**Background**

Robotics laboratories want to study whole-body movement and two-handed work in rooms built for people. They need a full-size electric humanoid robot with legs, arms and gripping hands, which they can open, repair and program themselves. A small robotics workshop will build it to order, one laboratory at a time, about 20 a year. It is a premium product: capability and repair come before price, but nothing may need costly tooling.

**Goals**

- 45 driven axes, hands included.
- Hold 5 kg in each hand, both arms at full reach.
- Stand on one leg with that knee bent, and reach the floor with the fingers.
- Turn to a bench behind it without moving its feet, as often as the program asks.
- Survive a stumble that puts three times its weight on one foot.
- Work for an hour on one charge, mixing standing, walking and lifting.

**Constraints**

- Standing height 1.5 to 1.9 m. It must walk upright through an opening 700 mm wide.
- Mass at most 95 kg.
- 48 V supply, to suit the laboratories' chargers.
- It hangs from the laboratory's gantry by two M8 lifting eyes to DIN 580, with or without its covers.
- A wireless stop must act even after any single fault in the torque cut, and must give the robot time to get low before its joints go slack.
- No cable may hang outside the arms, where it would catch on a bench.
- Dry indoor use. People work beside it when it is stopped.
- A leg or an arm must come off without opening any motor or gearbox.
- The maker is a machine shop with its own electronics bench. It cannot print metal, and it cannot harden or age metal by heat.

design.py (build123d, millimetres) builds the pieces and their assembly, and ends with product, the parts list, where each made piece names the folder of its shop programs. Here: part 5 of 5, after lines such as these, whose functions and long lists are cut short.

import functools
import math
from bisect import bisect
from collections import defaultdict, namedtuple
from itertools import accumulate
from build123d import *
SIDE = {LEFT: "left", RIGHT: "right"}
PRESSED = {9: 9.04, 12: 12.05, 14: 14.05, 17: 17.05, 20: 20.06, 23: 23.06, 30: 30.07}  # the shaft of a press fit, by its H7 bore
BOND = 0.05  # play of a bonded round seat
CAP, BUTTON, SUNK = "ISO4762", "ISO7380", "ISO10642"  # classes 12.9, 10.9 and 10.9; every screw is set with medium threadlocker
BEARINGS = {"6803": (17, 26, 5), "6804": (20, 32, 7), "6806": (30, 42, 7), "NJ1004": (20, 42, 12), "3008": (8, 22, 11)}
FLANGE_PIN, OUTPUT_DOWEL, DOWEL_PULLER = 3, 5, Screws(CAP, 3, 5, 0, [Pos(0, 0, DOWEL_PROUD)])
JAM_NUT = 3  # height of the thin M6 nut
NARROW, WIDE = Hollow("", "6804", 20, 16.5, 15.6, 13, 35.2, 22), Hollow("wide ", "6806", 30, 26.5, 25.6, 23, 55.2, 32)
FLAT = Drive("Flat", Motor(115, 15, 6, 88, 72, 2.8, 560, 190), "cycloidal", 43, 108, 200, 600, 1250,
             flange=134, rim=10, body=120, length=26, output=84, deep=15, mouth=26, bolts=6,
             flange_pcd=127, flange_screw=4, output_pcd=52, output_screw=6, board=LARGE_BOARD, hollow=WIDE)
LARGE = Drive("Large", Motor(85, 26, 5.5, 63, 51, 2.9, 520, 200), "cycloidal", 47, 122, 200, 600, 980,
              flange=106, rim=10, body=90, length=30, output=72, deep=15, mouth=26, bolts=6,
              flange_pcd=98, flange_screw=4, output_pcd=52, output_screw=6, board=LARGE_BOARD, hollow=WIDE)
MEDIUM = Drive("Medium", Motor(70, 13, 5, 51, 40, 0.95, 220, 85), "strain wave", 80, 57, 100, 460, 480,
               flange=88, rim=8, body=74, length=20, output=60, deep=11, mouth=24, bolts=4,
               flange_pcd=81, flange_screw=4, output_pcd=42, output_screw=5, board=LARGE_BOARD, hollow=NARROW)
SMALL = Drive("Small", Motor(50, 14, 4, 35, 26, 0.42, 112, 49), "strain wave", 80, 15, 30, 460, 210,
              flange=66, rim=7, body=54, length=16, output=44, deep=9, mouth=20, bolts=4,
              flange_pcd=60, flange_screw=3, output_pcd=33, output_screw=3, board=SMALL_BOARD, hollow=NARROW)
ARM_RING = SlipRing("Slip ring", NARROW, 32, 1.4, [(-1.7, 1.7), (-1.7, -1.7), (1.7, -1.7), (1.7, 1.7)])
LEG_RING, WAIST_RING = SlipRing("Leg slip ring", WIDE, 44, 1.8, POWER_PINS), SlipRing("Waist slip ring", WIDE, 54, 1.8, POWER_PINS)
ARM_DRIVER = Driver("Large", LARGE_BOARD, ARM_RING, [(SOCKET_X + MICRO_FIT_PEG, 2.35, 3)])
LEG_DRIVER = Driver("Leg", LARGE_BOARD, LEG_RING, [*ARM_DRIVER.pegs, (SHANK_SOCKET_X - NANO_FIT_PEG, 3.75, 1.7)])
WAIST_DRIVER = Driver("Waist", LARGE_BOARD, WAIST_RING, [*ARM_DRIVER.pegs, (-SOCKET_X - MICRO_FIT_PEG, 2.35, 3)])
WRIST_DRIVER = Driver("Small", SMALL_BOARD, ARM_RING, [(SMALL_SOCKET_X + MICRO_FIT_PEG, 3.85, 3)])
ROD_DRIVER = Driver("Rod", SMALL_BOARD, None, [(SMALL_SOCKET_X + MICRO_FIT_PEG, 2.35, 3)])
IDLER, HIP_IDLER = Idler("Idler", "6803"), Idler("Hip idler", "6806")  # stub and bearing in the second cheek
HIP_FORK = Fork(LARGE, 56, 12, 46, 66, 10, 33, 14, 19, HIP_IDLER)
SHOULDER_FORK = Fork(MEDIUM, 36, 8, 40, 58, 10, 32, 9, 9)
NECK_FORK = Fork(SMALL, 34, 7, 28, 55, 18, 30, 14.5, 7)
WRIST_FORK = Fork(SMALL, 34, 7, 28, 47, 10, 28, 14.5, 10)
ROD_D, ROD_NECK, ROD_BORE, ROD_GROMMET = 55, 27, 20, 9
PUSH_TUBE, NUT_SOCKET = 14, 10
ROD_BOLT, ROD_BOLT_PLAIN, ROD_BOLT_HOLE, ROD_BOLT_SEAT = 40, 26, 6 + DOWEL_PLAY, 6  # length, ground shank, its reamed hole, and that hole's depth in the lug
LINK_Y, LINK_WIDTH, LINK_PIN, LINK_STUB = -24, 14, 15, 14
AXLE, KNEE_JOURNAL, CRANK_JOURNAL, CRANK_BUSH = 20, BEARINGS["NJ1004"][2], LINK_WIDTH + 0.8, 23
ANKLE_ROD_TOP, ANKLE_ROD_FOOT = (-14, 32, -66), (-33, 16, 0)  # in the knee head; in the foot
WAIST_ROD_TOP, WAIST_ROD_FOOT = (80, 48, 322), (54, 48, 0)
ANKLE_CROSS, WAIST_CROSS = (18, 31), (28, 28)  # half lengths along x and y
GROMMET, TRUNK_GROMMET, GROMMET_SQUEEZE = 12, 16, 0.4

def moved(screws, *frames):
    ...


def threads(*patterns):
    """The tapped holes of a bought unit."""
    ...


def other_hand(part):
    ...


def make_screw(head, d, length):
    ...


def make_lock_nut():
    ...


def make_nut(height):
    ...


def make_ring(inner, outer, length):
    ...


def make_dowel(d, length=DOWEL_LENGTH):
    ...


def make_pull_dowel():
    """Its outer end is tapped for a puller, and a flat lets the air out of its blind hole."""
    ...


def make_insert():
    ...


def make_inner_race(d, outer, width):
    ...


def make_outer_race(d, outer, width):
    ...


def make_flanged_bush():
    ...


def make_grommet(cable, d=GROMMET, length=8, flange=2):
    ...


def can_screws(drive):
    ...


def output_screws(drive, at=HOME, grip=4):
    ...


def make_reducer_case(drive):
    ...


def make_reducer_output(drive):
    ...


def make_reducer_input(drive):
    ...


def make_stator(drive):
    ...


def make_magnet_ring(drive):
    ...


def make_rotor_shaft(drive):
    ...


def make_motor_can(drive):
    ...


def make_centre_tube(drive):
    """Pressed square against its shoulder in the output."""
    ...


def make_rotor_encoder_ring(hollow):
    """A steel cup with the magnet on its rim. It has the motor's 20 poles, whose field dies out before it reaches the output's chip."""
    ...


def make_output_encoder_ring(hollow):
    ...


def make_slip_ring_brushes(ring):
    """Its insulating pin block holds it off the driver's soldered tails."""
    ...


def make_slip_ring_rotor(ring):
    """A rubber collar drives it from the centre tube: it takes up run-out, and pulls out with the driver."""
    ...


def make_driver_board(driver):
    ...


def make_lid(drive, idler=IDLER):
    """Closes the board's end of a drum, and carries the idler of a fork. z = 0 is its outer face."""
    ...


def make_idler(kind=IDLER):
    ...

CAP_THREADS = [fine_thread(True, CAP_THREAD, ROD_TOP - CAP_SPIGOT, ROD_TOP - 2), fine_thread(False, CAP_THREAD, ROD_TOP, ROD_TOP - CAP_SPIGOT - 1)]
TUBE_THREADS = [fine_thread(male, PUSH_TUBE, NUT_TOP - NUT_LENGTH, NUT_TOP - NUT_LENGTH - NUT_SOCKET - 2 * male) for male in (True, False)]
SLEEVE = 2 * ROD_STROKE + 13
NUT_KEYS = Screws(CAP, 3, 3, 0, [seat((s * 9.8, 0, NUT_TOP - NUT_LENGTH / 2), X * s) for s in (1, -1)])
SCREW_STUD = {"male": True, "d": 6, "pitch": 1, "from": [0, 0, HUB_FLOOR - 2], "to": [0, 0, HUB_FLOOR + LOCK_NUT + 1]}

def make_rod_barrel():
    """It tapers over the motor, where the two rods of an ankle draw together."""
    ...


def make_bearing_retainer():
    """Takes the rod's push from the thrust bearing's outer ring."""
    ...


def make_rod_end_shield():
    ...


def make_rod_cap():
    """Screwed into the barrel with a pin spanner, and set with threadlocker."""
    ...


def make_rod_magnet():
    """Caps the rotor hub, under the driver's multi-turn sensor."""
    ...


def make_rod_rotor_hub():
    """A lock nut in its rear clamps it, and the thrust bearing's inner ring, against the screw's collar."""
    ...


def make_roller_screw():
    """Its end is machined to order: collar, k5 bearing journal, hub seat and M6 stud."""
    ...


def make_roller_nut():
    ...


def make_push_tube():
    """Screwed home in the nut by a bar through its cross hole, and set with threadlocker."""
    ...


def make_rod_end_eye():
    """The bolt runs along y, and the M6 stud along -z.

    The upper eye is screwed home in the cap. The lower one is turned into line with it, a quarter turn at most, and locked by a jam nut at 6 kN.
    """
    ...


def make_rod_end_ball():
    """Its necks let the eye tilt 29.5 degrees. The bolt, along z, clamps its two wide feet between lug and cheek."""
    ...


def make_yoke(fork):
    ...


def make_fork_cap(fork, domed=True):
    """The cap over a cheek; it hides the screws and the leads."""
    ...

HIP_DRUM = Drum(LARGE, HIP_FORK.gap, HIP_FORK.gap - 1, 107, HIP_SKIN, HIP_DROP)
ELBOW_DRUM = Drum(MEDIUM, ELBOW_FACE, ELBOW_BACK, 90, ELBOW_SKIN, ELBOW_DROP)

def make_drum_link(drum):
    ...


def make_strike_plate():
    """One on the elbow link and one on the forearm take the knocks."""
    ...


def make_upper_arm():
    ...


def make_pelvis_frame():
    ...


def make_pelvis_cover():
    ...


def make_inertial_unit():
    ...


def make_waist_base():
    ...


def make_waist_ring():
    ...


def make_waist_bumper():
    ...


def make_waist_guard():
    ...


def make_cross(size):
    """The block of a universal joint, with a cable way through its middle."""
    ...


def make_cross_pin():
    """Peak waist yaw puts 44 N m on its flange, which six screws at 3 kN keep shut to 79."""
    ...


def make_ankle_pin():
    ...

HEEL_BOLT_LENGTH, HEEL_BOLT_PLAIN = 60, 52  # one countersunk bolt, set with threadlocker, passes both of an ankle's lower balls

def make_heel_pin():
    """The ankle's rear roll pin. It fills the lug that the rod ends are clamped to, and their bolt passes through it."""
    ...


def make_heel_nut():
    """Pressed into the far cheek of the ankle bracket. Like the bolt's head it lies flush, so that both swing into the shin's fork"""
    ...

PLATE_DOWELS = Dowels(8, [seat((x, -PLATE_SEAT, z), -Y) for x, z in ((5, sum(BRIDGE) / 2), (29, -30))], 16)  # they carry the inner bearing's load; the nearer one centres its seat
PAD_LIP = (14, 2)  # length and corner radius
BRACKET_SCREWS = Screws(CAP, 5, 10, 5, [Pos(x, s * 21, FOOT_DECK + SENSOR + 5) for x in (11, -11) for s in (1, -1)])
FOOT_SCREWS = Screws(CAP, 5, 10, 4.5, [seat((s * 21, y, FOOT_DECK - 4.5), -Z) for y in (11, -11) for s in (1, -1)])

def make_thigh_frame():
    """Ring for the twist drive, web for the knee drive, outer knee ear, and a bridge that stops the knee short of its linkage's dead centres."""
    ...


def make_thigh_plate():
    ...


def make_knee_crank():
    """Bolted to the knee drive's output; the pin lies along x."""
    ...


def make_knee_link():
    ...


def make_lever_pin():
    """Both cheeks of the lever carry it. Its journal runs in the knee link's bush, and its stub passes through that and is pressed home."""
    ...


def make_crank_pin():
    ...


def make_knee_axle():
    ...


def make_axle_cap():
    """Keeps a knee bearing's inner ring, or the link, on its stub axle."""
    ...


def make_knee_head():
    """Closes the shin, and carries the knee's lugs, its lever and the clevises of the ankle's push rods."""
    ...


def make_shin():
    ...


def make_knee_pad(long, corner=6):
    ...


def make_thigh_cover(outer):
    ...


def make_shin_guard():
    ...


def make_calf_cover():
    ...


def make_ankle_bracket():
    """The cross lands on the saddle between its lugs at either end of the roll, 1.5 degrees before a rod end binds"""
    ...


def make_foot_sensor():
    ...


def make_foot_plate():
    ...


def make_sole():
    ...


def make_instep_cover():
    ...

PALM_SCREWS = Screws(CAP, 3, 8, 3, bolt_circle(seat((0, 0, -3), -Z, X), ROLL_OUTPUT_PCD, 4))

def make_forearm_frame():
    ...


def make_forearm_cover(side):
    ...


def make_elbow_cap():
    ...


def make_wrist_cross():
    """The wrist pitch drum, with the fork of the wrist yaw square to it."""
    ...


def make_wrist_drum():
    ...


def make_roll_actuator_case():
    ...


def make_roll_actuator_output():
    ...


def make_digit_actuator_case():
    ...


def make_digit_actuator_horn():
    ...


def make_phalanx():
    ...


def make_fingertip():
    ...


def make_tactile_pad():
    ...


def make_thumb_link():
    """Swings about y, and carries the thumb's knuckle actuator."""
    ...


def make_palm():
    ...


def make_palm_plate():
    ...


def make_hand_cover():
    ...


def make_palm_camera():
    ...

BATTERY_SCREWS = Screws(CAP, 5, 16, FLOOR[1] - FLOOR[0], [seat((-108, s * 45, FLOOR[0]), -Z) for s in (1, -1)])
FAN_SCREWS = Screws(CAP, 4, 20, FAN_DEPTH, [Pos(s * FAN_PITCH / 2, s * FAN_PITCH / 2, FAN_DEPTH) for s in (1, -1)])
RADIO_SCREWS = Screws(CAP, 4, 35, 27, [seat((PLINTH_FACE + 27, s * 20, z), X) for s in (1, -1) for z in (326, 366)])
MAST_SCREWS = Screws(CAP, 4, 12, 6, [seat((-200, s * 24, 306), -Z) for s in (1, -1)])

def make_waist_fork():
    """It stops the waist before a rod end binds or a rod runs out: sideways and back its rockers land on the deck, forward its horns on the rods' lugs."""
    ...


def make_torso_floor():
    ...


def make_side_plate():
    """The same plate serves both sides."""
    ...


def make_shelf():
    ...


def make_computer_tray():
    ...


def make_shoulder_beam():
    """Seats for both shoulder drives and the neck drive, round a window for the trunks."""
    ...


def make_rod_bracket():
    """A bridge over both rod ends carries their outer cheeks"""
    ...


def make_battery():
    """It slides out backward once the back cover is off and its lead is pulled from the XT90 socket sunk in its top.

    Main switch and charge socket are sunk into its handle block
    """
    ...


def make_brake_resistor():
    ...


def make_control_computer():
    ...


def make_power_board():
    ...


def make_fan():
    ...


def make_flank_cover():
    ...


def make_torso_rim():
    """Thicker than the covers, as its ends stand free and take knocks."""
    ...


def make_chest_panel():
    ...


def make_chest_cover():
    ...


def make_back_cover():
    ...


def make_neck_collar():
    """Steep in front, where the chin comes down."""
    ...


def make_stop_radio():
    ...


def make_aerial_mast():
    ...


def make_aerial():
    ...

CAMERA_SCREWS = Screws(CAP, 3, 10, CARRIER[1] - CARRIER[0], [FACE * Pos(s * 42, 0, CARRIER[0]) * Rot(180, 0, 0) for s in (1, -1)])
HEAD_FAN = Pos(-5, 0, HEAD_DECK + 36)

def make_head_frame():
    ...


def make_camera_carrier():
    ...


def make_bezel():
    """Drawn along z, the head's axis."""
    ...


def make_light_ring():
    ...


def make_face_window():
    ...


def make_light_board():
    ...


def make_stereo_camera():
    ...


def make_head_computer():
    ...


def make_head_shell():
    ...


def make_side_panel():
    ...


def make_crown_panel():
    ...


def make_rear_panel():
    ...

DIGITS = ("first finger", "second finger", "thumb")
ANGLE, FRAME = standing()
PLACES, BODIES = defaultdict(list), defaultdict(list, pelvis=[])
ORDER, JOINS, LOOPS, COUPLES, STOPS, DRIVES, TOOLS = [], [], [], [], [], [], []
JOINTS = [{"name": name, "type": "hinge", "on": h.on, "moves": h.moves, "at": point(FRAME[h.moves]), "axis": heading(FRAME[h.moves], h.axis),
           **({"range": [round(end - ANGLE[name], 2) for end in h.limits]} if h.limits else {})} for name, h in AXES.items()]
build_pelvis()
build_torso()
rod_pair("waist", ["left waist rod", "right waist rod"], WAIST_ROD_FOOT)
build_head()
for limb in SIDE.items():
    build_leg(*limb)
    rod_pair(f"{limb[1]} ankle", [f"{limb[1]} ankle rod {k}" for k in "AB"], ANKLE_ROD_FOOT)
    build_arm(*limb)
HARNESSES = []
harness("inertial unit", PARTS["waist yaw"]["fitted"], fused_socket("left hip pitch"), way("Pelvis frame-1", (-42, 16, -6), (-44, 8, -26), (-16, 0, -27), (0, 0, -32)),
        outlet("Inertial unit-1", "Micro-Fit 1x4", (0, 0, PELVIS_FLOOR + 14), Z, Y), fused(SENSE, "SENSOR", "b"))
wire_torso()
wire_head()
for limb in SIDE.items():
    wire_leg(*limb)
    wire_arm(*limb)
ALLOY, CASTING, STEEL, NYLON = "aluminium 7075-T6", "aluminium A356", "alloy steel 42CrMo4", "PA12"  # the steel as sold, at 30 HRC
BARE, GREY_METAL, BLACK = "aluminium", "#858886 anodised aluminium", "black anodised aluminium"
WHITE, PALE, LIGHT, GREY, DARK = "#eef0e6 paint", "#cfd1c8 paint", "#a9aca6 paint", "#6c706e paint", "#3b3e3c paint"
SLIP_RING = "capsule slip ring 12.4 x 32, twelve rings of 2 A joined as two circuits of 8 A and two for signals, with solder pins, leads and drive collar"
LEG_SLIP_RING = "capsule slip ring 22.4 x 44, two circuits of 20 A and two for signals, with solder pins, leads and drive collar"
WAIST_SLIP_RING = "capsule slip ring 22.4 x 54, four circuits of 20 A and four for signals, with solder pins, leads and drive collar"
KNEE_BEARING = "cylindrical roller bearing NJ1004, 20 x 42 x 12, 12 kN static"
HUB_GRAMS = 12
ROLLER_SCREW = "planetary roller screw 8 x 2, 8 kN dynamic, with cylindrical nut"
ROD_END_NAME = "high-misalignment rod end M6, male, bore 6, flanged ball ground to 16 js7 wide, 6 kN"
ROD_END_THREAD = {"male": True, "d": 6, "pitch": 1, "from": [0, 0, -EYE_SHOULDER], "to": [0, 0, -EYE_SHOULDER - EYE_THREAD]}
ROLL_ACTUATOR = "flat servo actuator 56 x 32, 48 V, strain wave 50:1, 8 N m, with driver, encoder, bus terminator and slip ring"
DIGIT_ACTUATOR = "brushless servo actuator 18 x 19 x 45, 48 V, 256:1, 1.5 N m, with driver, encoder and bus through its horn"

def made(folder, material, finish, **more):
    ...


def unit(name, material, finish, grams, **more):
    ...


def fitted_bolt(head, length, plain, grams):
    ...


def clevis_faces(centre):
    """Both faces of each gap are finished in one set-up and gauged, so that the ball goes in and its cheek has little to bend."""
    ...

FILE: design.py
def reducer(drive, grams, finish="steel", **more):
    name = f"hollow {drive.gear} reducer {drive.flange} x {drive.length}, {drive.ratio} to 1, {drive.peak} N m peak, with sealed crossed roller bearing"
    return unit(name, "alloy steel", finish, round(grams), **more)


def motor_name(drive):
    return f"frameless brushless motor {drive.motor.d} x {drive.motor.stack}, 48 V, {drive.motor.torque} N m, wound for {round(drive.speed * drive.ratio / 6, -2):.0f} rpm, with thermistor and solder pins"


def copies(piece, part):
    return [at * part for at in PLACES[piece]]


def gesture(seconds, **angles):
    named = {name.replace("_", " "): angle for name, angle in angles.items()}
    return {"move": {name: round(angle - ANGLE[name], 1) for name, angle in named.items()}, "seconds": seconds}


def both_arms(**angles):
    return {f"{side}_{name}": angle for side in SIDE.values() for name, angle in angles.items()}


def grasp(knuckle, tip):
    return both_arms(thumb_swivel=88, **{f"{digit}_{joint}": angle for digit in DIGITS for joint, angle in (("knuckle", knuckle), ("tip", tip))})


if __name__ == "__main__":
    assembly = Compound(children=[
        *copies("Pelvis frame", make_pelvis_frame()),  # Pelvis frame
        *copies("Knee crank", make_knee_crank()),  # Knee crank
        *copies("Knee link", make_knee_link()),  # Knee link
        *copies("Foot plate", make_foot_plate()),  # Foot plate
        *copies("Torso floor", make_torso_floor()),  # Torso floor
        *copies("Shelf", make_shelf()),  # Shelf
        *copies("Computer tray", make_computer_tray()),  # Computer tray
        *copies("Shoulder beam", make_shoulder_beam()),  # Shoulder beam
        *copies("Rod bracket", make_rod_bracket()),  # Rod bracket
        *copies("Wrist drum", make_wrist_drum()),  # Wrist drum
        *copies("Phalanx", make_phalanx()),  # Phalanx
        *copies("Fingertip", make_fingertip()),  # Fingertip
        *copies("Bezel", make_bezel()),  # Bezel
        *copies("Bearing retainer", make_bearing_retainer()),  # Bearing retainer
        *copies("Strike plate", make_strike_plate()),  # Strike plate
        *copies("Waist base", make_waist_base()),  # Waist base
        *copies("Waist fork", make_waist_fork()),  # Waist fork
        *copies("Forearm frame", make_forearm_frame()),  # Forearm frame
        *copies("Head frame", make_head_frame()),  # Head frame
        *copies("Camera carrier", make_camera_carrier()),  # Camera carrier
        *copies("Ankle bracket", make_ankle_bracket()),  # Ankle bracket
        *copies("Wrist cross", make_wrist_cross()),  # Wrist cross
        *copies("Torso side plate", make_side_plate()),  # Torso side plate
        *copies("Hip yoke", make_yoke(HIP_FORK)),  # Hip yoke
        *copies("Hip cap", make_fork_cap(HIP_FORK)),  # Hip cap
        *copies("Shoulder yoke", make_yoke(SHOULDER_FORK)),  # Shoulder yoke
        *copies("Shoulder cap", make_fork_cap(SHOULDER_FORK)),  # Shoulder cap
        *copies("Neck yoke", make_yoke(NECK_FORK)),  # Neck yoke
        *copies("Neck cap", make_fork_cap(NECK_FORK)),  # Neck cap
        *copies("Wrist cap", make_fork_cap(WRIST_FORK)),  # Wrist cap
        *copies("Forearm cap", make_fork_cap(WRIST_FORK, False)),  # Forearm cap
        *copies("Hip link", make_drum_link(HIP_DRUM)),  # Hip link
        *copies("Elbow link", make_drum_link(ELBOW_DRUM)),  # Elbow link
        *copies("Upper arm", make_upper_arm()),  # Upper arm
        *copies("Shin", make_shin()),  # Shin
        *copies("Waist cross", make_cross(WAIST_CROSS)),  # Waist cross
        *copies("Ankle cross", make_cross(ANKLE_CROSS)),  # Ankle cross
        *copies("Crank pin", make_crank_pin()),  # Crank pin
        *copies("Lever pin", make_lever_pin()),  # Lever pin
        *copies("Cross pin", make_cross_pin()),  # Cross pin
        *copies("Heel pin", make_heel_pin()),  # Heel pin
        *copies("Heel nut", make_heel_nut()),  # Heel nut
        *copies("Ankle pin", make_ankle_pin()),  # Ankle pin
        *copies("Knee axle", make_knee_axle()),  # Knee axle
        *copies("Axle cap", make_axle_cap()),  # Axle cap
        *copies("Idler", make_idler()),  # Idler
        *copies("Hip idler", make_idler(HIP_IDLER)),  # Hip idler
        *copies("Left thigh frame", make_thigh_frame()),  # Left thigh frame
        *copies("Right thigh frame", other_hand(make_thigh_frame())),  # Right thigh frame
        *copies("Left thigh plate", make_thigh_plate()),  # Left thigh plate
        *copies("Right thigh plate", other_hand(make_thigh_plate())),  # Right thigh plate
        *copies("Left knee head", make_knee_head()),  # Left knee head
        *copies("Right knee head", other_hand(make_knee_head())),  # Right knee head
        *copies("Left palm", make_palm()),  # Left palm
        *copies("Right palm", other_hand(make_palm())),  # Right palm
        *copies("Left thumb link", make_thumb_link()),  # Left thumb link
        *copies("Right thumb link", other_hand(make_thumb_link())),  # Right thumb link
        *copies("Left outer thigh cover", make_thigh_cover(True)),  # Left outer thigh cover
        *copies("Right outer thigh cover", other_hand(make_thigh_cover(True))),  # Right outer thigh cover
        *copies("Left inner thigh cover", make_thigh_cover(False)),  # Left inner thigh cover
        *copies("Right inner thigh cover", other_hand(make_thigh_cover(False))),  # Right inner thigh cover
        *copies("Left shin guard", make_shin_guard()),  # Left shin guard
        *copies("Right shin guard", other_hand(make_shin_guard())),  # Right shin guard
        *copies("Left calf cover", make_calf_cover()),  # Left calf cover
        *copies("Right calf cover", other_hand(make_calf_cover())),  # Right calf cover
        *copies("Left flank cover", make_flank_cover()),  # Left flank cover
        *copies("Right flank cover", other_hand(make_flank_cover())),  # Right flank cover
        *copies("Left torso rim", make_torso_rim()),  # Left torso rim
        *copies("Right torso rim", other_hand(make_torso_rim())),  # Right torso rim
        *copies("Left palm plate", make_palm_plate()),  # Left palm plate
        *copies("Right palm plate", other_hand(make_palm_plate())),  # Right palm plate
        *copies("Pelvis cover", make_pelvis_cover()),  # Pelvis cover
        *copies("Instep cover", make_instep_cover()),  # Instep cover
        *copies("Chest cover", make_chest_cover()),  # Chest cover
        *copies("Back cover", make_back_cover()),  # Back cover
        *copies("Head shell", make_head_shell()),  # Head shell
        *copies("Hand cover", make_hand_cover()),  # Hand cover
        *copies("Waist bumper", make_waist_bumper()),  # Waist bumper
        *copies("Waist guard", make_waist_guard()),  # Waist guard
        *copies("Neck collar", make_neck_collar()),  # Neck collar
        *copies("Chest panel", make_chest_panel()),  # Chest panel
        *copies("Elbow cap", make_elbow_cap()),  # Elbow cap
        *copies("Aerial mast", make_aerial_mast()),  # Aerial mast
        *copies("Waist ring", make_waist_ring()),  # Waist ring
        *copies("Front forearm cover", make_forearm_cover(1)),  # Front forearm cover
        *copies("Rear forearm cover", make_forearm_cover(-1)),  # Rear forearm cover
        *copies("Head side panel", make_side_panel()),  # Head side panel
        *copies("Head crown panel", make_crown_panel()),  # Head crown panel
        *copies("Head rear panel", make_rear_panel()),  # Head rear panel
        *copies("Light ring", make_light_ring()),  # Light ring
        *copies("Face window", make_face_window()),  # Face window
        *copies("Sole", make_sole()),  # Sole
        *copies("Thigh pad", make_knee_pad(36)),  # Thigh pad
        *copies("Thigh pad lip", make_knee_pad(*PAD_LIP)),  # Thigh pad lip
        *copies("Shin pad", make_knee_pad(64)),  # Shin pad
        *copies("Push rod barrel", make_rod_barrel()),  # Push rod barrel
        *copies("Push rod end shield", make_rod_end_shield()),  # Push rod end shield
        *copies("Push rod cap", make_rod_cap()),  # Push rod cap
        *copies("Push rod rotor hub", make_rod_rotor_hub()),  # Push rod rotor hub
        *copies("Push tube", make_push_tube()),  # Push tube
        *copies("Flat motor can", make_motor_can(FLAT)),  # Flat motor can
        *copies("Flat rotor shaft", make_rotor_shaft(FLAT)),  # Flat rotor shaft
        *copies("Flat centre tube", make_centre_tube(FLAT)),  # Flat centre tube
        *copies("Large motor can", make_motor_can(LARGE)),  # Large motor can
        *copies("Large rotor shaft", make_rotor_shaft(LARGE)),  # Large rotor shaft
        *copies("Large centre tube", make_centre_tube(LARGE)),  # Large centre tube
        *copies("Large drum lid", make_lid(LARGE, HIP_IDLER)),  # Large drum lid
        *copies("Medium motor can", make_motor_can(MEDIUM)),  # Medium motor can
        *copies("Medium rotor shaft", make_rotor_shaft(MEDIUM)),  # Medium rotor shaft
        *copies("Medium centre tube", make_centre_tube(MEDIUM)),  # Medium centre tube
        *copies("Medium drum lid", make_lid(MEDIUM)),  # Medium drum lid
        *copies("Small motor can", make_motor_can(SMALL)),  # Small motor can
        *copies("Small rotor shaft", make_rotor_shaft(SMALL)),  # Small rotor shaft
        *copies("Small centre tube", make_centre_tube(SMALL)),  # Small centre tube
        *copies("Small drum lid", make_lid(SMALL)),  # Small drum lid
        *copies("Small driver board", make_driver_board(WRIST_DRIVER)),  # Small driver board
        *copies("Large driver board", make_driver_board(ARM_DRIVER)),  # Large driver board
        *copies("Leg driver board", make_driver_board(LEG_DRIVER)),  # Leg driver board
        *copies("Waist driver board", make_driver_board(WAIST_DRIVER)),  # Waist driver board
        *copies("Rod driver board", make_driver_board(ROD_DRIVER)),  # Rod driver board
        *copies("Power board", make_power_board()),  # Power board
        *copies("Light board", make_light_board()),  # Light board
        *copies("Flat reducer case", make_reducer_case(FLAT)),  # Flat reducer case
        *copies("Flat reducer output", make_reducer_output(FLAT)),  # Flat reducer output
        *copies("Flat reducer input", make_reducer_input(FLAT)),  # Flat reducer input
        *copies("Flat motor stator", make_stator(FLAT)),  # Flat motor stator
        *copies("Flat motor rotor", make_magnet_ring(FLAT)),  # Flat motor rotor
        *copies("Large reducer case", make_reducer_case(LARGE)),  # Large reducer case
        *copies("Large reducer output", make_reducer_output(LARGE)),  # Large reducer output
        *copies("Large reducer input", make_reducer_input(LARGE)),  # Large reducer input
        *copies("Large motor stator", make_stator(LARGE)),  # Large motor stator
        *copies("Large motor rotor", make_magnet_ring(LARGE)),  # Large motor rotor
        *copies("Medium reducer case", make_reducer_case(MEDIUM)),  # Medium reducer case
        *copies("Medium reducer output", make_reducer_output(MEDIUM)),  # Medium reducer output
        *copies("Medium reducer input", make_reducer_input(MEDIUM)),  # Medium reducer input
        *copies("Medium motor stator", make_stator(MEDIUM)),  # Medium motor stator
        *copies("Medium motor rotor", make_magnet_ring(MEDIUM)),  # Medium motor rotor
        *copies("Small reducer case", make_reducer_case(SMALL)),  # Small reducer case
        *copies("Small reducer output", make_reducer_output(SMALL)),  # Small reducer output
        *copies("Small reducer input", make_reducer_input(SMALL)),  # Small reducer input
        *copies("Small motor stator", make_stator(SMALL)),  # Small motor stator
        *copies("Small motor rotor", make_magnet_ring(SMALL)),  # Small motor rotor
        *copies("Bearing 6803 inner ring", make_inner_race(*BEARINGS["6803"])),  # Bearing 6803 inner ring
        *copies("Bearing 6803 outer ring", make_outer_race(*BEARINGS["6803"])),  # Bearing 6803 outer ring
        *copies("Bearing 6804 inner ring", make_inner_race(*BEARINGS["6804"])),  # Bearing 6804 inner ring
        *copies("Bearing 6804 outer ring", make_outer_race(*BEARINGS["6804"])),  # Bearing 6804 outer ring
        *copies("Bearing 6806 inner ring", make_inner_race(*BEARINGS["6806"])),  # Bearing 6806 inner ring
        *copies("Bearing 6806 outer ring", make_outer_race(*BEARINGS["6806"])),  # Bearing 6806 outer ring
        *copies("Bearing NJ1004 inner ring", make_inner_race(*BEARINGS["NJ1004"])),  # Bearing NJ1004 inner ring
        *copies("Bearing NJ1004 outer ring", make_outer_race(*BEARINGS["NJ1004"])),  # Bearing NJ1004 outer ring
        *copies("Bearing 3008 inner ring", make_inner_race(*BEARINGS["3008"])),  # Bearing 3008 inner ring
        *copies("Bearing 3008 outer ring", make_outer_race(*BEARINGS["3008"])),  # Bearing 3008 outer ring
        *copies("Rotor encoder ring", make_rotor_encoder_ring(NARROW)),  # Rotor encoder ring
        *copies("Wide rotor encoder ring", make_rotor_encoder_ring(WIDE)),  # Wide rotor encoder ring
        *copies("Output encoder ring", make_output_encoder_ring(NARROW)),  # Output encoder ring
        *copies("Wide output encoder ring", make_output_encoder_ring(WIDE)),  # Wide output encoder ring
        *copies("Rod encoder magnet", make_rod_magnet()),  # Rod encoder magnet
        *copies("Slip ring brushes", make_slip_ring_brushes(ARM_RING)),  # Slip ring brushes
        *copies("Slip ring rotor", make_slip_ring_rotor(ARM_RING)),  # Slip ring rotor
        *copies("Leg slip ring brushes", make_slip_ring_brushes(LEG_RING)),  # Leg slip ring brushes
        *copies("Leg slip ring rotor", make_slip_ring_rotor(LEG_RING)),  # Leg slip ring rotor
        *copies("Waist slip ring brushes", make_slip_ring_brushes(WAIST_RING)),  # Waist slip ring brushes
        *copies("Waist slip ring rotor", make_slip_ring_rotor(WAIST_RING)),  # Waist slip ring rotor
        *copies("Roller screw", make_roller_screw()),  # Roller screw
        *copies("Roller nut", make_roller_nut()),  # Roller nut
        *copies("Rod end eye", make_rod_end_eye()),  # Rod end eye
        *copies("Rod end ball", make_rod_end_ball()),  # Rod end ball
        *copies("Push rod guide bush", make_ring(PUSH_TUBE + 0.06, PRESSED[ROD_BORE], 12)),  # Push rod guide bush
        *copies("Knee link bush", make_ring(LINK_PIN + 0.04, PRESSED[LINK_PIN + 2], 12)),  # Knee link bush
        *copies("Crank bush", make_ring(AXLE + 0.04, PRESSED[CRANK_BUSH], 12)),  # Crank bush
        *copies("Cross bush", make_flanged_bush()),  # Cross bush
        *copies("Lock nut M6", make_lock_nut()),  # Lock nut M6
        *copies("Jam nut M6", make_nut(JAM_NUT)),  # Jam nut M6
        *copies("Insert M3", make_insert()),  # Insert M3
        *copies("Rod grommet", make_grommet(6, ROD_GROMMET, 3.5, 1)),  # Rod grommet
        *copies("Small grommet", make_grommet(4)),  # Small grommet
        *copies("Large grommet", make_grommet(6, TRUNK_GROMMET)),  # Large grommet
        *copies("Trunk grommet", make_grommet(11, TRUNK_GROMMET)),  # Trunk grommet
        *copies("Slot sleeve", make_ring(ROD_NECK + BOND, ROD_NECK + 0.8, SLEEVE)),  # Slot sleeve
        *copies("Dowel 3x12", make_dowel(FLANGE_PIN)),  # Dowel 3x12
        *copies("Dowel 5x12", make_pull_dowel()),  # Dowel 5x12
        *copies("Dowel 8x16", make_dowel(PLATE_DOWELS.d, PLATE_DOWELS.length)),  # Dowel 8x16
        *copies("Wrist roll actuator case", make_roll_actuator_case()),  # Wrist roll actuator case
        *copies("Wrist roll actuator output", make_roll_actuator_output()),  # Wrist roll actuator output
        *copies("Digit actuator case", make_digit_actuator_case()),  # Digit actuator case
        *copies("Digit actuator horn", make_digit_actuator_horn()),  # Digit actuator horn
        *copies("Tactile pad", make_tactile_pad()),  # Tactile pad
        *copies("Palm camera", make_palm_camera()),  # Palm camera
        *copies("Foot force sensor", make_foot_sensor()),  # Foot force sensor
        *copies("Inertial unit", make_inertial_unit()),  # Inertial unit
        *copies("Battery", make_battery()),  # Battery
        *copies("Brake resistor", make_brake_resistor()),  # Brake resistor
        *copies("Control computer", make_control_computer()),  # Control computer
        *copies("Head computer", make_head_computer()),  # Head computer
        *copies("Stereo camera", make_stereo_camera()),  # Stereo camera
        *copies("Fan", make_fan()),  # Fan
        *copies("Stop radio", make_stop_radio()),  # Stop radio
        *copies("Aerial", make_aerial()),  # Aerial
        *copies("Button screw M3x6", make_screw(BUTTON, 3, 6)),  # Button screw M3x6
        *copies("Button screw M3x8", make_screw(BUTTON, 3, 8)),  # Button screw M3x8
        *copies("Cap screw M2x25", make_screw(CAP, 2, 25)),  # Cap screw M2x25
        *copies("Cap screw M2.5x6", make_screw(CAP, 2.5, 6)),  # Cap screw M2.5x6
        *copies("Cap screw M2.5x16", make_screw(CAP, 2.5, 16)),  # Cap screw M2.5x16
        *copies("Cap screw M3x3", make_screw(CAP, 3, 3)),  # Cap screw M3x3
        *copies("Cap screw M3x8", make_screw(CAP, 3, 8)),  # Cap screw M3x8
        *copies("Cap screw M3x10", make_screw(CAP, 3, 10)),  # Cap screw M3x10
        *copies("Cap screw M3x30", make_screw(CAP, 3, 30)),  # Cap screw M3x30
        *copies("Cap screw M4x12", make_screw(CAP, 4, 12)),  # Cap screw M4x12
        *copies("Cap screw M4x14", make_screw(CAP, 4, 14)),  # Cap screw M4x14
        *copies("Cap screw M4x20", make_screw(CAP, 4, 20)),  # Cap screw M4x20
        *copies("Cap screw M4x35", make_screw(CAP, 4, 35)),  # Cap screw M4x35
        *copies("Cap screw M5x10", make_screw(CAP, 5, 10)),  # Cap screw M5x10
        *copies("Cap screw M5x12", make_screw(CAP, 5, 12)),  # Cap screw M5x12
        *copies("Cap screw M5x16", make_screw(CAP, 5, 16)),  # Cap screw M5x16
        *copies("Cap screw M5x30", make_screw(CAP, 5, 30)),  # Cap screw M5x30
        *copies("Cap screw M5x35", make_screw(CAP, 5, 35)),  # Cap screw M5x35
        *copies("Cap screw M6x12", make_screw(CAP, 6, 12)),  # Cap screw M6x12
        *copies("Cap screw M6x16", make_screw(CAP, 6, 16)),  # Cap screw M6x16
        *copies("Fitted bolt M6x40", make_screw(CAP, 6, ROD_BOLT)),  # Fitted bolt M6x40
        *copies("Fitted countersunk bolt M6x60", make_screw(SUNK, 6, HEEL_BOLT_LENGTH)),  # Fitted countersunk bolt M6x60
        *copies("Countersunk screw M2x6", make_screw(SUNK, 2, 6)),  # Countersunk screw M2x6
        *copies("Countersunk screw M3x8", make_screw(SUNK, 3, 8)),  # Countersunk screw M3x8
        *copies("Countersunk screw M3x10", make_screw(SUNK, 3, 10)),  # Countersunk screw M3x10
        *copies("Countersunk screw M4x12", make_screw(SUNK, 4, 12)),  # Countersunk screw M4x12
        *copies("Countersunk screw M5x16", make_screw(SUNK, 5, 16)),  # Countersunk screw M5x16
    ])

    product = {
        "name": "Electric humanoid robot",
        "yearly": 20,
        "pieces": {
            "Pelvis frame": made("pelvis_frame", ALLOY, BARE),
            "Knee crank": made("knee_crank", ALLOY, BARE),
            "Knee link": made("knee_link", ALLOY, BARE),
            "Foot plate": made("foot_plate", ALLOY, BARE),
            "Torso floor": made("torso_floor", ALLOY, BARE),
            "Shelf": made("shelf", ALLOY, BARE),
            "Computer tray": made("computer_tray", ALLOY, BARE),
            "Shoulder beam": made("shoulder_beam", ALLOY, BARE),
            "Rod bracket": made("rod_bracket", ALLOY, BARE),
            "Wrist drum": made("wrist_drum", ALLOY, BARE),
            "Phalanx": made("phalanx", ALLOY, BARE),
            "Fingertip": made("fingertip", ALLOY, BARE),
            "Bezel": made("bezel", ALLOY, BARE),
            "Bearing retainer": made("bearing_retainer", ALLOY, BARE),
            "Strike plate": made("strike_plate", "aluminium 5052-H32", BARE),
            "Waist base": made("waist_base", ALLOY, BLACK),
            "Waist fork": made("waist_fork", ALLOY, BLACK),
            "Forearm frame": made("forearm_frame", ALLOY, BLACK),
            "Head frame": made("head_frame", ALLOY, BLACK),
            "Camera carrier": made("camera_carrier", ALLOY, BLACK),
            "Ankle bracket": made("ankle_bracket", ALLOY, GREY_METAL),
            "Wrist cross": made("wrist_cross", ALLOY, GREY_METAL),
            "Torso side plate": made("torso_side_plate", ALLOY, BARE),
            "Hip yoke": made("hip_yoke", ALLOY, BLACK),
            "Hip cap": made("hip_cap", NYLON, GREY),
            "Shoulder yoke": made("shoulder_yoke", ALLOY, BLACK),
            "Shoulder cap": made("shoulder_cap", NYLON, DARK),
            "Neck yoke": made("neck_yoke", ALLOY, BLACK),
            "Neck cap": made("neck_cap", NYLON, DARK),
            "Wrist cap": made("wrist_cap", NYLON, LIGHT),
            "Forearm cap": made("forearm_cap", NYLON, GREY),
            "Hip link": made("hip_link", CASTING, WHITE),
            "Elbow link": made("elbow_link", CASTING, PALE),
            "Upper arm": made("upper_arm", CASTING, WHITE),
            "Shin": made("shin", CASTING, PALE),
            "Waist cross": made("waist_cross", STEEL, "blackened steel"),
            "Ankle cross": made("ankle_cross", STEEL, "blackened steel"),
            "Crank pin": made("crank_pin", STEEL, "blackened steel"),
            "Lever pin": made("lever_pin", STEEL, "blackened steel"),
            "Cross pin": made("cross_pin", STEEL, "blackened steel"),
            "Heel pin": made("heel_pin", STEEL, "blackened steel"),
            "Heel nut": made("heel_nut", STEEL, "blackened steel"),
            "Ankle pin": made("ankle_pin", STEEL, "blackened steel"),
            "Knee axle": made("knee_axle", STEEL, "blackened steel"),

            "Axle cap": made("axle_cap", STEEL, "blackened steel"),
            "Idler": made("idler", STEEL, "blackened steel"),
            "Hip idler": made("hip_idler", STEEL, "blackened steel"),
            "Left thigh frame": made("left_thigh_frame", ALLOY, BARE),
            "Right thigh frame": made("right_thigh_frame", ALLOY, BARE),
            "Left thigh plate": made("left_thigh_plate", ALLOY, BARE),
            "Right thigh plate": made("right_thigh_plate", ALLOY, BARE),
            "Left knee head": made("left_knee_head", ALLOY, BARE),
            "Right knee head": made("right_knee_head", ALLOY, BARE),
            "Left palm": made("left_palm", ALLOY, BARE),
            "Right palm": made("right_palm", ALLOY, BARE),
            "Left thumb link": made("left_thumb_link", ALLOY, BARE),
            "Right thumb link": made("right_thumb_link", ALLOY, BARE),
            "Left outer thigh cover": made("left_outer_thigh_cover", NYLON, WHITE),
            "Right outer thigh cover": made("right_outer_thigh_cover", NYLON, WHITE),
            "Left inner thigh cover": made("left_inner_thigh_cover", NYLON, WHITE),
            "Right inner thigh cover": made("right_inner_thigh_cover", NYLON, WHITE),
            "Left shin guard": made("left_shin_guard", NYLON, WHITE),
            "Right shin guard": made("right_shin_guard", NYLON, WHITE),
            "Left calf cover": made("left_calf_cover", NYLON, WHITE),
            "Right calf cover": made("right_calf_cover", NYLON, WHITE),
            "Left flank cover": made("left_flank_cover", NYLON, WHITE),
            "Right flank cover": made("right_flank_cover", NYLON, WHITE),
            "Left torso rim": made("left_torso_rim", NYLON, LIGHT),
            "Right torso rim": made("right_torso_rim", NYLON, LIGHT),
            "Left palm plate": made("left_palm_plate", NYLON, PALE),
            "Right palm plate": made("right_palm_plate", NYLON, PALE),
            "Pelvis cover": made("pelvis_cover", NYLON, WHITE),
            "Instep cover": made("instep_cover", NYLON, WHITE),
            "Chest cover": made("chest_cover", NYLON, WHITE),
            "Back cover": made("back_cover", NYLON, WHITE),
            "Head shell": made("head_shell", NYLON, WHITE),
            "Hand cover": made("hand_cover", NYLON, WHITE),
            "Waist bumper": made("waist_bumper", NYLON, LIGHT),
            "Waist guard": made("waist_guard", NYLON, LIGHT),
            "Neck collar": made("neck_collar", NYLON, GREY),
            "Chest panel": made("chest_panel", NYLON, DARK),
            "Elbow cap": made("elbow_cap", NYLON, DARK),
            "Aerial mast": made("aerial_mast", NYLON, DARK),
            "Waist ring": made("waist_ring", NYLON, "#1c1d1c paint"),
            "Front forearm cover": made("front_forearm_cover", NYLON, DARK),
            "Rear forearm cover": made("rear_forearm_cover", NYLON, DARK),
            "Head side panel": made("head_side_panel", NYLON, DARK),
            "Head crown panel": made("head_crown_panel", NYLON, DARK),
            "Head rear panel": made("head_rear_panel", NYLON, DARK),
            "Light ring": made("light_ring", "resin", "#d8dcd8 plastic"),
            "Face window": made("face_window", "acrylic", "#16181a plastic"),
            "Sole": made("sole", "rubber NBR", "black rubber"),
            "Thigh pad": made("thigh_pad", "rubber NBR", "black rubber"),
            "Thigh pad lip": made("thigh_pad_lip", "rubber NBR", "black rubber"),
            "Shin pad": made("shin_pad", "rubber NBR", "black rubber"),
            "Push rod barrel": made("push_rod_barrel", ALLOY, BLACK, threads=CAP_THREADS[1:]),
            "Push rod end shield": made("push_rod_end_shield", ALLOY, BARE),
            "Push rod cap": made("push_rod_cap", ALLOY, BLACK, threads=CAP_THREADS[:1]),
            "Push rod rotor hub": made("push_rod_rotor_hub", ALLOY, BARE),
            "Push tube": made("push_tube", "stainless steel 303", "stainless steel", threads=TUBE_THREADS[:1]),
            "Flat motor can": made("flat_motor_can", ALLOY, BARE),
            "Flat rotor shaft": made("flat_rotor_shaft", ALLOY, BARE),
            "Flat centre tube": made("flat_centre_tube", ALLOY, BARE),
            "Large motor can": made("large_motor_can", ALLOY, BARE),
            "Large rotor shaft": made("large_rotor_shaft", ALLOY, BARE),
            "Large centre tube": made("large_centre_tube", ALLOY, BARE),
            "Large drum lid": made("large_drum_lid", ALLOY, GREY_METAL),
            "Medium motor can": made("medium_motor_can", ALLOY, BARE),
            "Medium rotor shaft": made("medium_rotor_shaft", ALLOY, BARE),
            "Medium centre tube": made("medium_centre_tube", ALLOY, BARE),
            "Medium drum lid": made("medium_drum_lid", ALLOY, GREY_METAL),
            "Small motor can": made("small_motor_can", ALLOY, BARE),
            "Small rotor shaft": made("small_rotor_shaft", ALLOY, BARE),
            "Small centre tube": made("small_centre_tube", ALLOY, BARE),
            "Small drum lid": made("small_drum_lid", ALLOY, GREY_METAL),
            "Small driver board": made("small_driver_board", "FR4", "green"),
            "Large driver board": made("large_driver_board", "FR4", "green"),
            "Leg driver board": made("leg_driver_board", "FR4", "green"),
            "Waist driver board": made("waist_driver_board", "FR4", "green"),
            "Rod driver board": made("rod_driver_board", "FR4", "green"),
            "Power board": made("power_board", "FR4", "green"),
            "Light board": made("light_board", "FR4", "green"),
            "Flat reducer case": reducer(FLAT, 0.6 * FLAT.grams, "blackened steel", threads=threads(can_screws(FLAT))),
            "Flat reducer output": reducer(FLAT, 0.4 * FLAT.grams - HUB_GRAMS, threads=threads(output_screws(FLAT))),
            "Flat reducer input": reducer(FLAT, HUB_GRAMS),
            "Flat motor stator": unit(motor_name(FLAT), "laminated steel and copper", "copper", FLAT.motor.stator_grams),
            "Flat motor rotor": unit(motor_name(FLAT), "steel ring with neodymium magnets", "nickel", FLAT.motor.rotor_grams),
            "Large reducer case": reducer(LARGE, 0.6 * LARGE.grams, "blackened steel", threads=threads(can_screws(LARGE))),
            "Large reducer output": reducer(LARGE, 0.4 * LARGE.grams - HUB_GRAMS, threads=threads(output_screws(LARGE))),
            "Large reducer input": reducer(LARGE, HUB_GRAMS),
            "Large motor stator": unit(motor_name(LARGE), "laminated steel and copper", "copper", LARGE.motor.stator_grams),
            "Large motor rotor": unit(motor_name(LARGE), "steel ring with neodymium magnets", "nickel", LARGE.motor.rotor_grams),
            "Medium reducer case": reducer(MEDIUM, 0.6 * MEDIUM.grams, "blackened steel", threads=threads(can_screws(MEDIUM))),
            "Medium reducer output": reducer(MEDIUM, 0.4 * MEDIUM.grams - HUB_GRAMS, threads=threads(output_screws(MEDIUM))),
            "Medium reducer input": reducer(MEDIUM, HUB_GRAMS),
            "Medium motor stator": unit(motor_name(MEDIUM), "laminated steel and copper", "copper", MEDIUM.motor.stator_grams),
            "Medium motor rotor": unit(motor_name(MEDIUM), "steel ring with neodymium magnets", "nickel", MEDIUM.motor.rotor_grams),
            "Small reducer case": reducer(SMALL, 0.6 * SMALL.grams, "blackened steel", threads=threads(can_screws(SMALL))),
            "Small reducer output": reducer(SMALL, 0.4 * SMALL.grams - HUB_GRAMS, threads=threads(output_screws(SMALL))),
            "Small reducer input": reducer(SMALL, HUB_GRAMS),
            "Small motor stator": unit(motor_name(SMALL), "laminated steel and copper", "copper", SMALL.motor.stator_grams),
            "Small motor rotor": unit(motor_name(SMALL), "steel ring with neodymium magnets", "nickel", SMALL.motor.rotor_grams),
            "Bearing 6803 inner ring": {"bought": "BEARING 6803"},
            "Bearing 6803 outer ring": {"bought": "BEARING 6803"},
            "Bearing 6804 inner ring": {"bought": "BEARING 6804"},
            "Bearing 6804 outer ring": {"bought": "BEARING 6804"},
            "Bearing 6806 inner ring": unit("sealed ball bearing 6806, 30 x 42 x 7", "bearing steel", "steel", 9),
            "Bearing 6806 outer ring": unit("sealed ball bearing 6806, 30 x 42 x 7", "bearing steel", "steel", 17),
            "Bearing NJ1004 inner ring": unit(KNEE_BEARING, "bearing steel", "steel", 24),
            "Bearing NJ1004 outer ring": unit(KNEE_BEARING, "bearing steel", "steel", 48),
            "Bearing 3008 inner ring": unit("double-row angular contact ball bearing 30/8, 8 x 22 x 11", "bearing steel", "steel", 7),
            "Bearing 3008 outer ring": unit("double-row angular contact ball bearing 30/8, 8 x 22 x 11", "bearing steel", "steel", 13),
            "Rotor encoder ring": unit("magnetic encoder ring 20 x 35, 20 poles on its face", "steel and sintered neodymium", "black", 7),
            "Wide rotor encoder ring": unit("magnetic encoder ring 30 x 55, 20 poles on its face", "steel and sintered neodymium", "black", 16),
            "Output encoder ring": unit("magnetic encoder ring 15.7 x 22, two poles on its face", "sintered neodymium", "nickel", 2),
            "Wide output encoder ring": unit("magnetic encoder ring 25.7 x 32, two poles on its face", "sintered neodymium", "nickel", 3),
            "Rod encoder magnet": unit("end-of-shaft encoder magnet in a cap 20 x 23, two poles", "aluminium and samarium cobalt", "nickel", 4),
            "Slip ring brushes": unit(SLIP_RING, "aluminium", "black", 6),
            "Slip ring rotor": unit(SLIP_RING, "rubber NBR on an epoxy core", "black rubber", 6),
            "Leg slip ring brushes": unit(LEG_SLIP_RING, "aluminium", "black", 22),
            "Leg slip ring rotor": unit(LEG_SLIP_RING, "rubber NBR on an epoxy core", "black rubber", 14),
            "Waist slip ring brushes": unit(WAIST_SLIP_RING, "aluminium", "black", 30),
            "Waist slip ring rotor": unit(WAIST_SLIP_RING, "rubber NBR on an epoxy core", "black rubber", 20),
            "Roller screw": unit(ROLLER_SCREW, "bearing steel", "steel", 58, threads=[SCREW_STUD]),
            "Roller nut": unit(ROLLER_SCREW, "bearing steel", "steel", 58, threads=threads(NUT_KEYS) + TUBE_THREADS[1:]),
            "Rod end eye": unit(ROD_END_NAME, "steel", "zinc steel", 14, threads=[ROD_END_THREAD]),
            "Rod end ball": unit(ROD_END_NAME, "bearing steel", "chrome", 10),
            "Push rod guide bush": unit("sintered bronze bush 14 x 20 x 12", "sintered bronze", "bronze", 13),
            "Knee link bush": unit("wrapped composite bush 15 x 17 x 12", "bronze and PTFE on steel", "bronze", 4),
            "Crank bush": unit("wrapped composite bush 20 x 23 x 12", "bronze and PTFE on steel", "bronze", 9),
            "Cross bush": unit("flanged composite bush 10 x 12 x 9, flange 18", "bronze and PTFE on steel", "bronze", 3.5),
            "Lock nut M6": {"bought": "ISO7040 M6"},
            "Jam nut M6": {"bought": "ISO4035 M6"},  # class 05
            "Insert M3": {"bought": "INSERT M3x6"},
            "Rod grommet": unit("cable grommet 9, for 6", "rubber EPDM", "black rubber", 0.3),
            "Small grommet": unit("split cable grommet 12, for 4", "rubber EPDM", "black rubber", 1.5),
            "Large grommet": unit("split cable grommet 16, for 6", "rubber EPDM", "black rubber", 2.4),
            "Trunk grommet": unit("split cable grommet 16, for 11", "rubber EPDM", "black rubber", 1.7),
            "Slot sleeve": unit("adhesive-lined heat-shrink sleeve, shrunk to 27, 85 long", "polyolefin", "black plastic", 3),
            "Dowel 3x12": unit("dowel pin ISO 8734 3 m6 x 12", "hardened steel", "steel", 0.7),
            "Dowel 5x12": unit("pull dowel pin DIN 7979 D 5 m6 x 12, tapped M3", "hardened steel", "steel", 1.5, threads=threads(DOWEL_PULLER)),
            "Dowel 8x16": unit("dowel pin ISO 8734 8 m6 x 16", "hardened steel", "steel", 6.3),
            "Wrist roll actuator case": unit(ROLL_ACTUATOR, "aluminium", BARE, 210),
            "Wrist roll actuator output": unit(ROLL_ACTUATOR, "steel", "steel", 70, threads=threads(PALM_SCREWS)),
            "Digit actuator case": unit(DIGIT_ACTUATOR, "aluminium", BARE, 52),
            "Digit actuator horn": unit(DIGIT_ACTUATOR, "steel", "steel", 12),
            "Tactile pad": unit("tactile fingertip sensor, 48 V CAN FD", "polyurethane", "#c4c6c0 plastic", 10),
            "Palm camera": unit("palm camera module with processor, 48 V CAN FD", "aluminium", "black", 5),
            "Foot force sensor": unit("six-axis force sensor 64 x 14, 4 kN, 48 V CAN FD with terminator", "aluminium", BLACK, 140, threads=threads(BRACKET_SCREWS, FOOT_SCREWS)),
            "Inertial unit": unit("inertial measurement unit, 48 V CAN FD", "aluminium", "red", 25),
            "Battery": unit("lithium-ion battery pack 13S 48 V 25 Ah with protection, thermistor, 45 A fuse, main switch, precharge and charge socket", "aluminium", LIGHT, 7400, threads=threads(BATTERY_SCREWS)),
            "Brake resistor": unit("aluminium-housed brake resistor HS50, 3.3 ohm, 500 J a pulse, with AWG16 leads and a 130 C thermal cut-out for 20 A 60 V DC in series", "aluminium", "gold", 32),
            "Control computer": unit("embedded control computer 48 V 25 W, six CAN FD ports, a stop input, two switched outputs and three analogue inputs", "aluminium", BLACK, 380),
            "Head computer": unit("embedded vision computer 48 V 30 W with heat sink, bus terminator, 5 V and 12 V outlets", "aluminium", BLACK, 420, threads=threads(moved(FAN_SCREWS, HEAD_FAN))),
            "Stereo camera": unit("HDR stereo camera module, USB", "aluminium", BLACK, 110, threads=threads(CAMERA_SCREWS)),
            "Fan": unit("axial fan 60 x 60 x 15, 12 V 2 W", "PBT", "black plastic", 42),
            "Stop radio": unit("wireless emergency stop receiver 12 V, one instant contact and two safety contacts delayed 1.5 s", "aluminium", DARK, 260, threads=threads(RADIO_SCREWS, MAST_SCREWS)),
            "Aerial": unit("stub aerial 900 MHz with lead", "ABS", "#4a4c4a plastic", 16),
            "Button screw M3x6": {"bought": "ISO7380 M3x6"},
            "Button screw M3x8": {"bought": "ISO7380 M3x8"},
            "Cap screw M2x25": {"bought": "ISO4762 M2x25"},
            "Cap screw M2.5x6": {"bought": "ISO4762 M2.5x6"},
            "Cap screw M2.5x16": {"bought": "ISO4762 M2.5x16"},
            "Cap screw M3x3": {"bought": "ISO4762 M3x3"},
            "Cap screw M3x8": {"bought": "ISO4762 M3x8"},
            "Cap screw M3x10": {"bought": "ISO4762 M3x10"},
            "Cap screw M3x30": {"bought": "ISO4762 M3x30"},
            "Cap screw M4x12": {"bought": "ISO4762 M4x12"},
            "Cap screw M4x14": {"bought": "ISO4762 M4x14"},
            "Cap screw M4x20": {"bought": "ISO4762 M4x20"},
            "Cap screw M4x35": {"bought": "ISO4762 M4x35"},
            "Cap screw M5x10": {"bought": "ISO4762 M5x10"},
            "Cap screw M5x12": {"bought": "ISO4762 M5x12"},
            "Cap screw M5x16": {"bought": "ISO4762 M5x16"},
            "Cap screw M5x30": {"bought": "ISO4762 M5x30"},
            "Cap screw M5x35": {"bought": "ISO4762 M5x35"},
            "Cap screw M6x12": {"bought": "ISO4762 M6x12"},
            "Cap screw M6x16": {"bought": "ISO4762 M6x16"},
            "Fitted bolt M6x40": fitted_bolt("socket head", ROD_BOLT, ROD_BOLT_PLAIN, 11),
            "Fitted countersunk bolt M6x60": fitted_bolt("countersunk socket", HEEL_BOLT_LENGTH, HEEL_BOLT_PLAIN, 14),
            "Countersunk screw M2x6": {"bought": "ISO10642 M2x6"},
            "Countersunk screw M3x8": {"bought": "ISO10642 M3x8"},
            "Countersunk screw M3x10": {"bought": "ISO10642 M3x10"},
            "Countersunk screw M4x12": {"bought": "ISO10642 M4x12"},
            "Countersunk screw M5x16": {"bought": "ISO10642 M5x16"},
        },
        "bodies": BODIES,
        "joins": JOINS,
        "joints": JOINTS,
        "loops": LOOPS,
        "couples": COUPLES,
        "stops": STOPS,
        "drives": DRIVES,
        "tools": TOOLS,
        "balances": True,
        "tolerances": {
            "Left knee head": clevis_faces(ANKLE_ROD_TOP),
            "Right knee head": clevis_faces(ANKLE_ROD_TOP),
            "Ankle bracket": clevis_faces(ANKLE_ROD_FOOT),
            "Rod bracket": clevis_faces(WAIST_ROD_TOP),
            "Waist base": clevis_faces(WAIST_ROD_FOOT),
        },
        "harnesses": HARNESSES,
        "order": ORDER,
        "show": [
            gesture(1.1, waist_roll=0, waist_pitch=18, neck_yaw=0, neck_pitch=20, left_arm_twist=180, right_arm_twist=-180, **grasp(-35, 0),
                    **both_arms(shoulder_pitch=60, shoulder_roll=18, elbow=45, wrist_pitch=0, wrist_yaw=0, wrist_roll=90)),
            gesture(0.5, **grasp(4, 14)),
            gesture(0.9, waist_pitch=-14, neck_pitch=-22, **both_arms(shoulder_pitch=50, elbow=70, wrist_yaw=-30, wrist_pitch=15)),
            gesture(1.3, waist_yaw=220, neck_yaw=40),
            gesture(0.7, neck_yaw=0, left_hip_pitch=105, left_hip_roll=25, left_thigh_twist=20, left_knee=122, left_ankle_pitch=-20, left_ankle_roll=5, **grasp(-35, 0)),
            {"move": {f"left {axis}": 0 for axis in ("hip pitch", "hip roll", "thigh twist", "knee", "ankle pitch", "ankle roll")}, "seconds": 0.5},
            gesture(0.6, right_hip_pitch=95, right_hip_roll=32, right_thigh_twist=20, right_knee=115, right_ankle_pitch=-26, right_ankle_roll=0),
            {"move": {drive["joint"]: 0 for drive in DRIVES}, "seconds": 1.2},
        ],
        "spec": {
            "grams": 80000,
            "volts": 48,
        },
    }
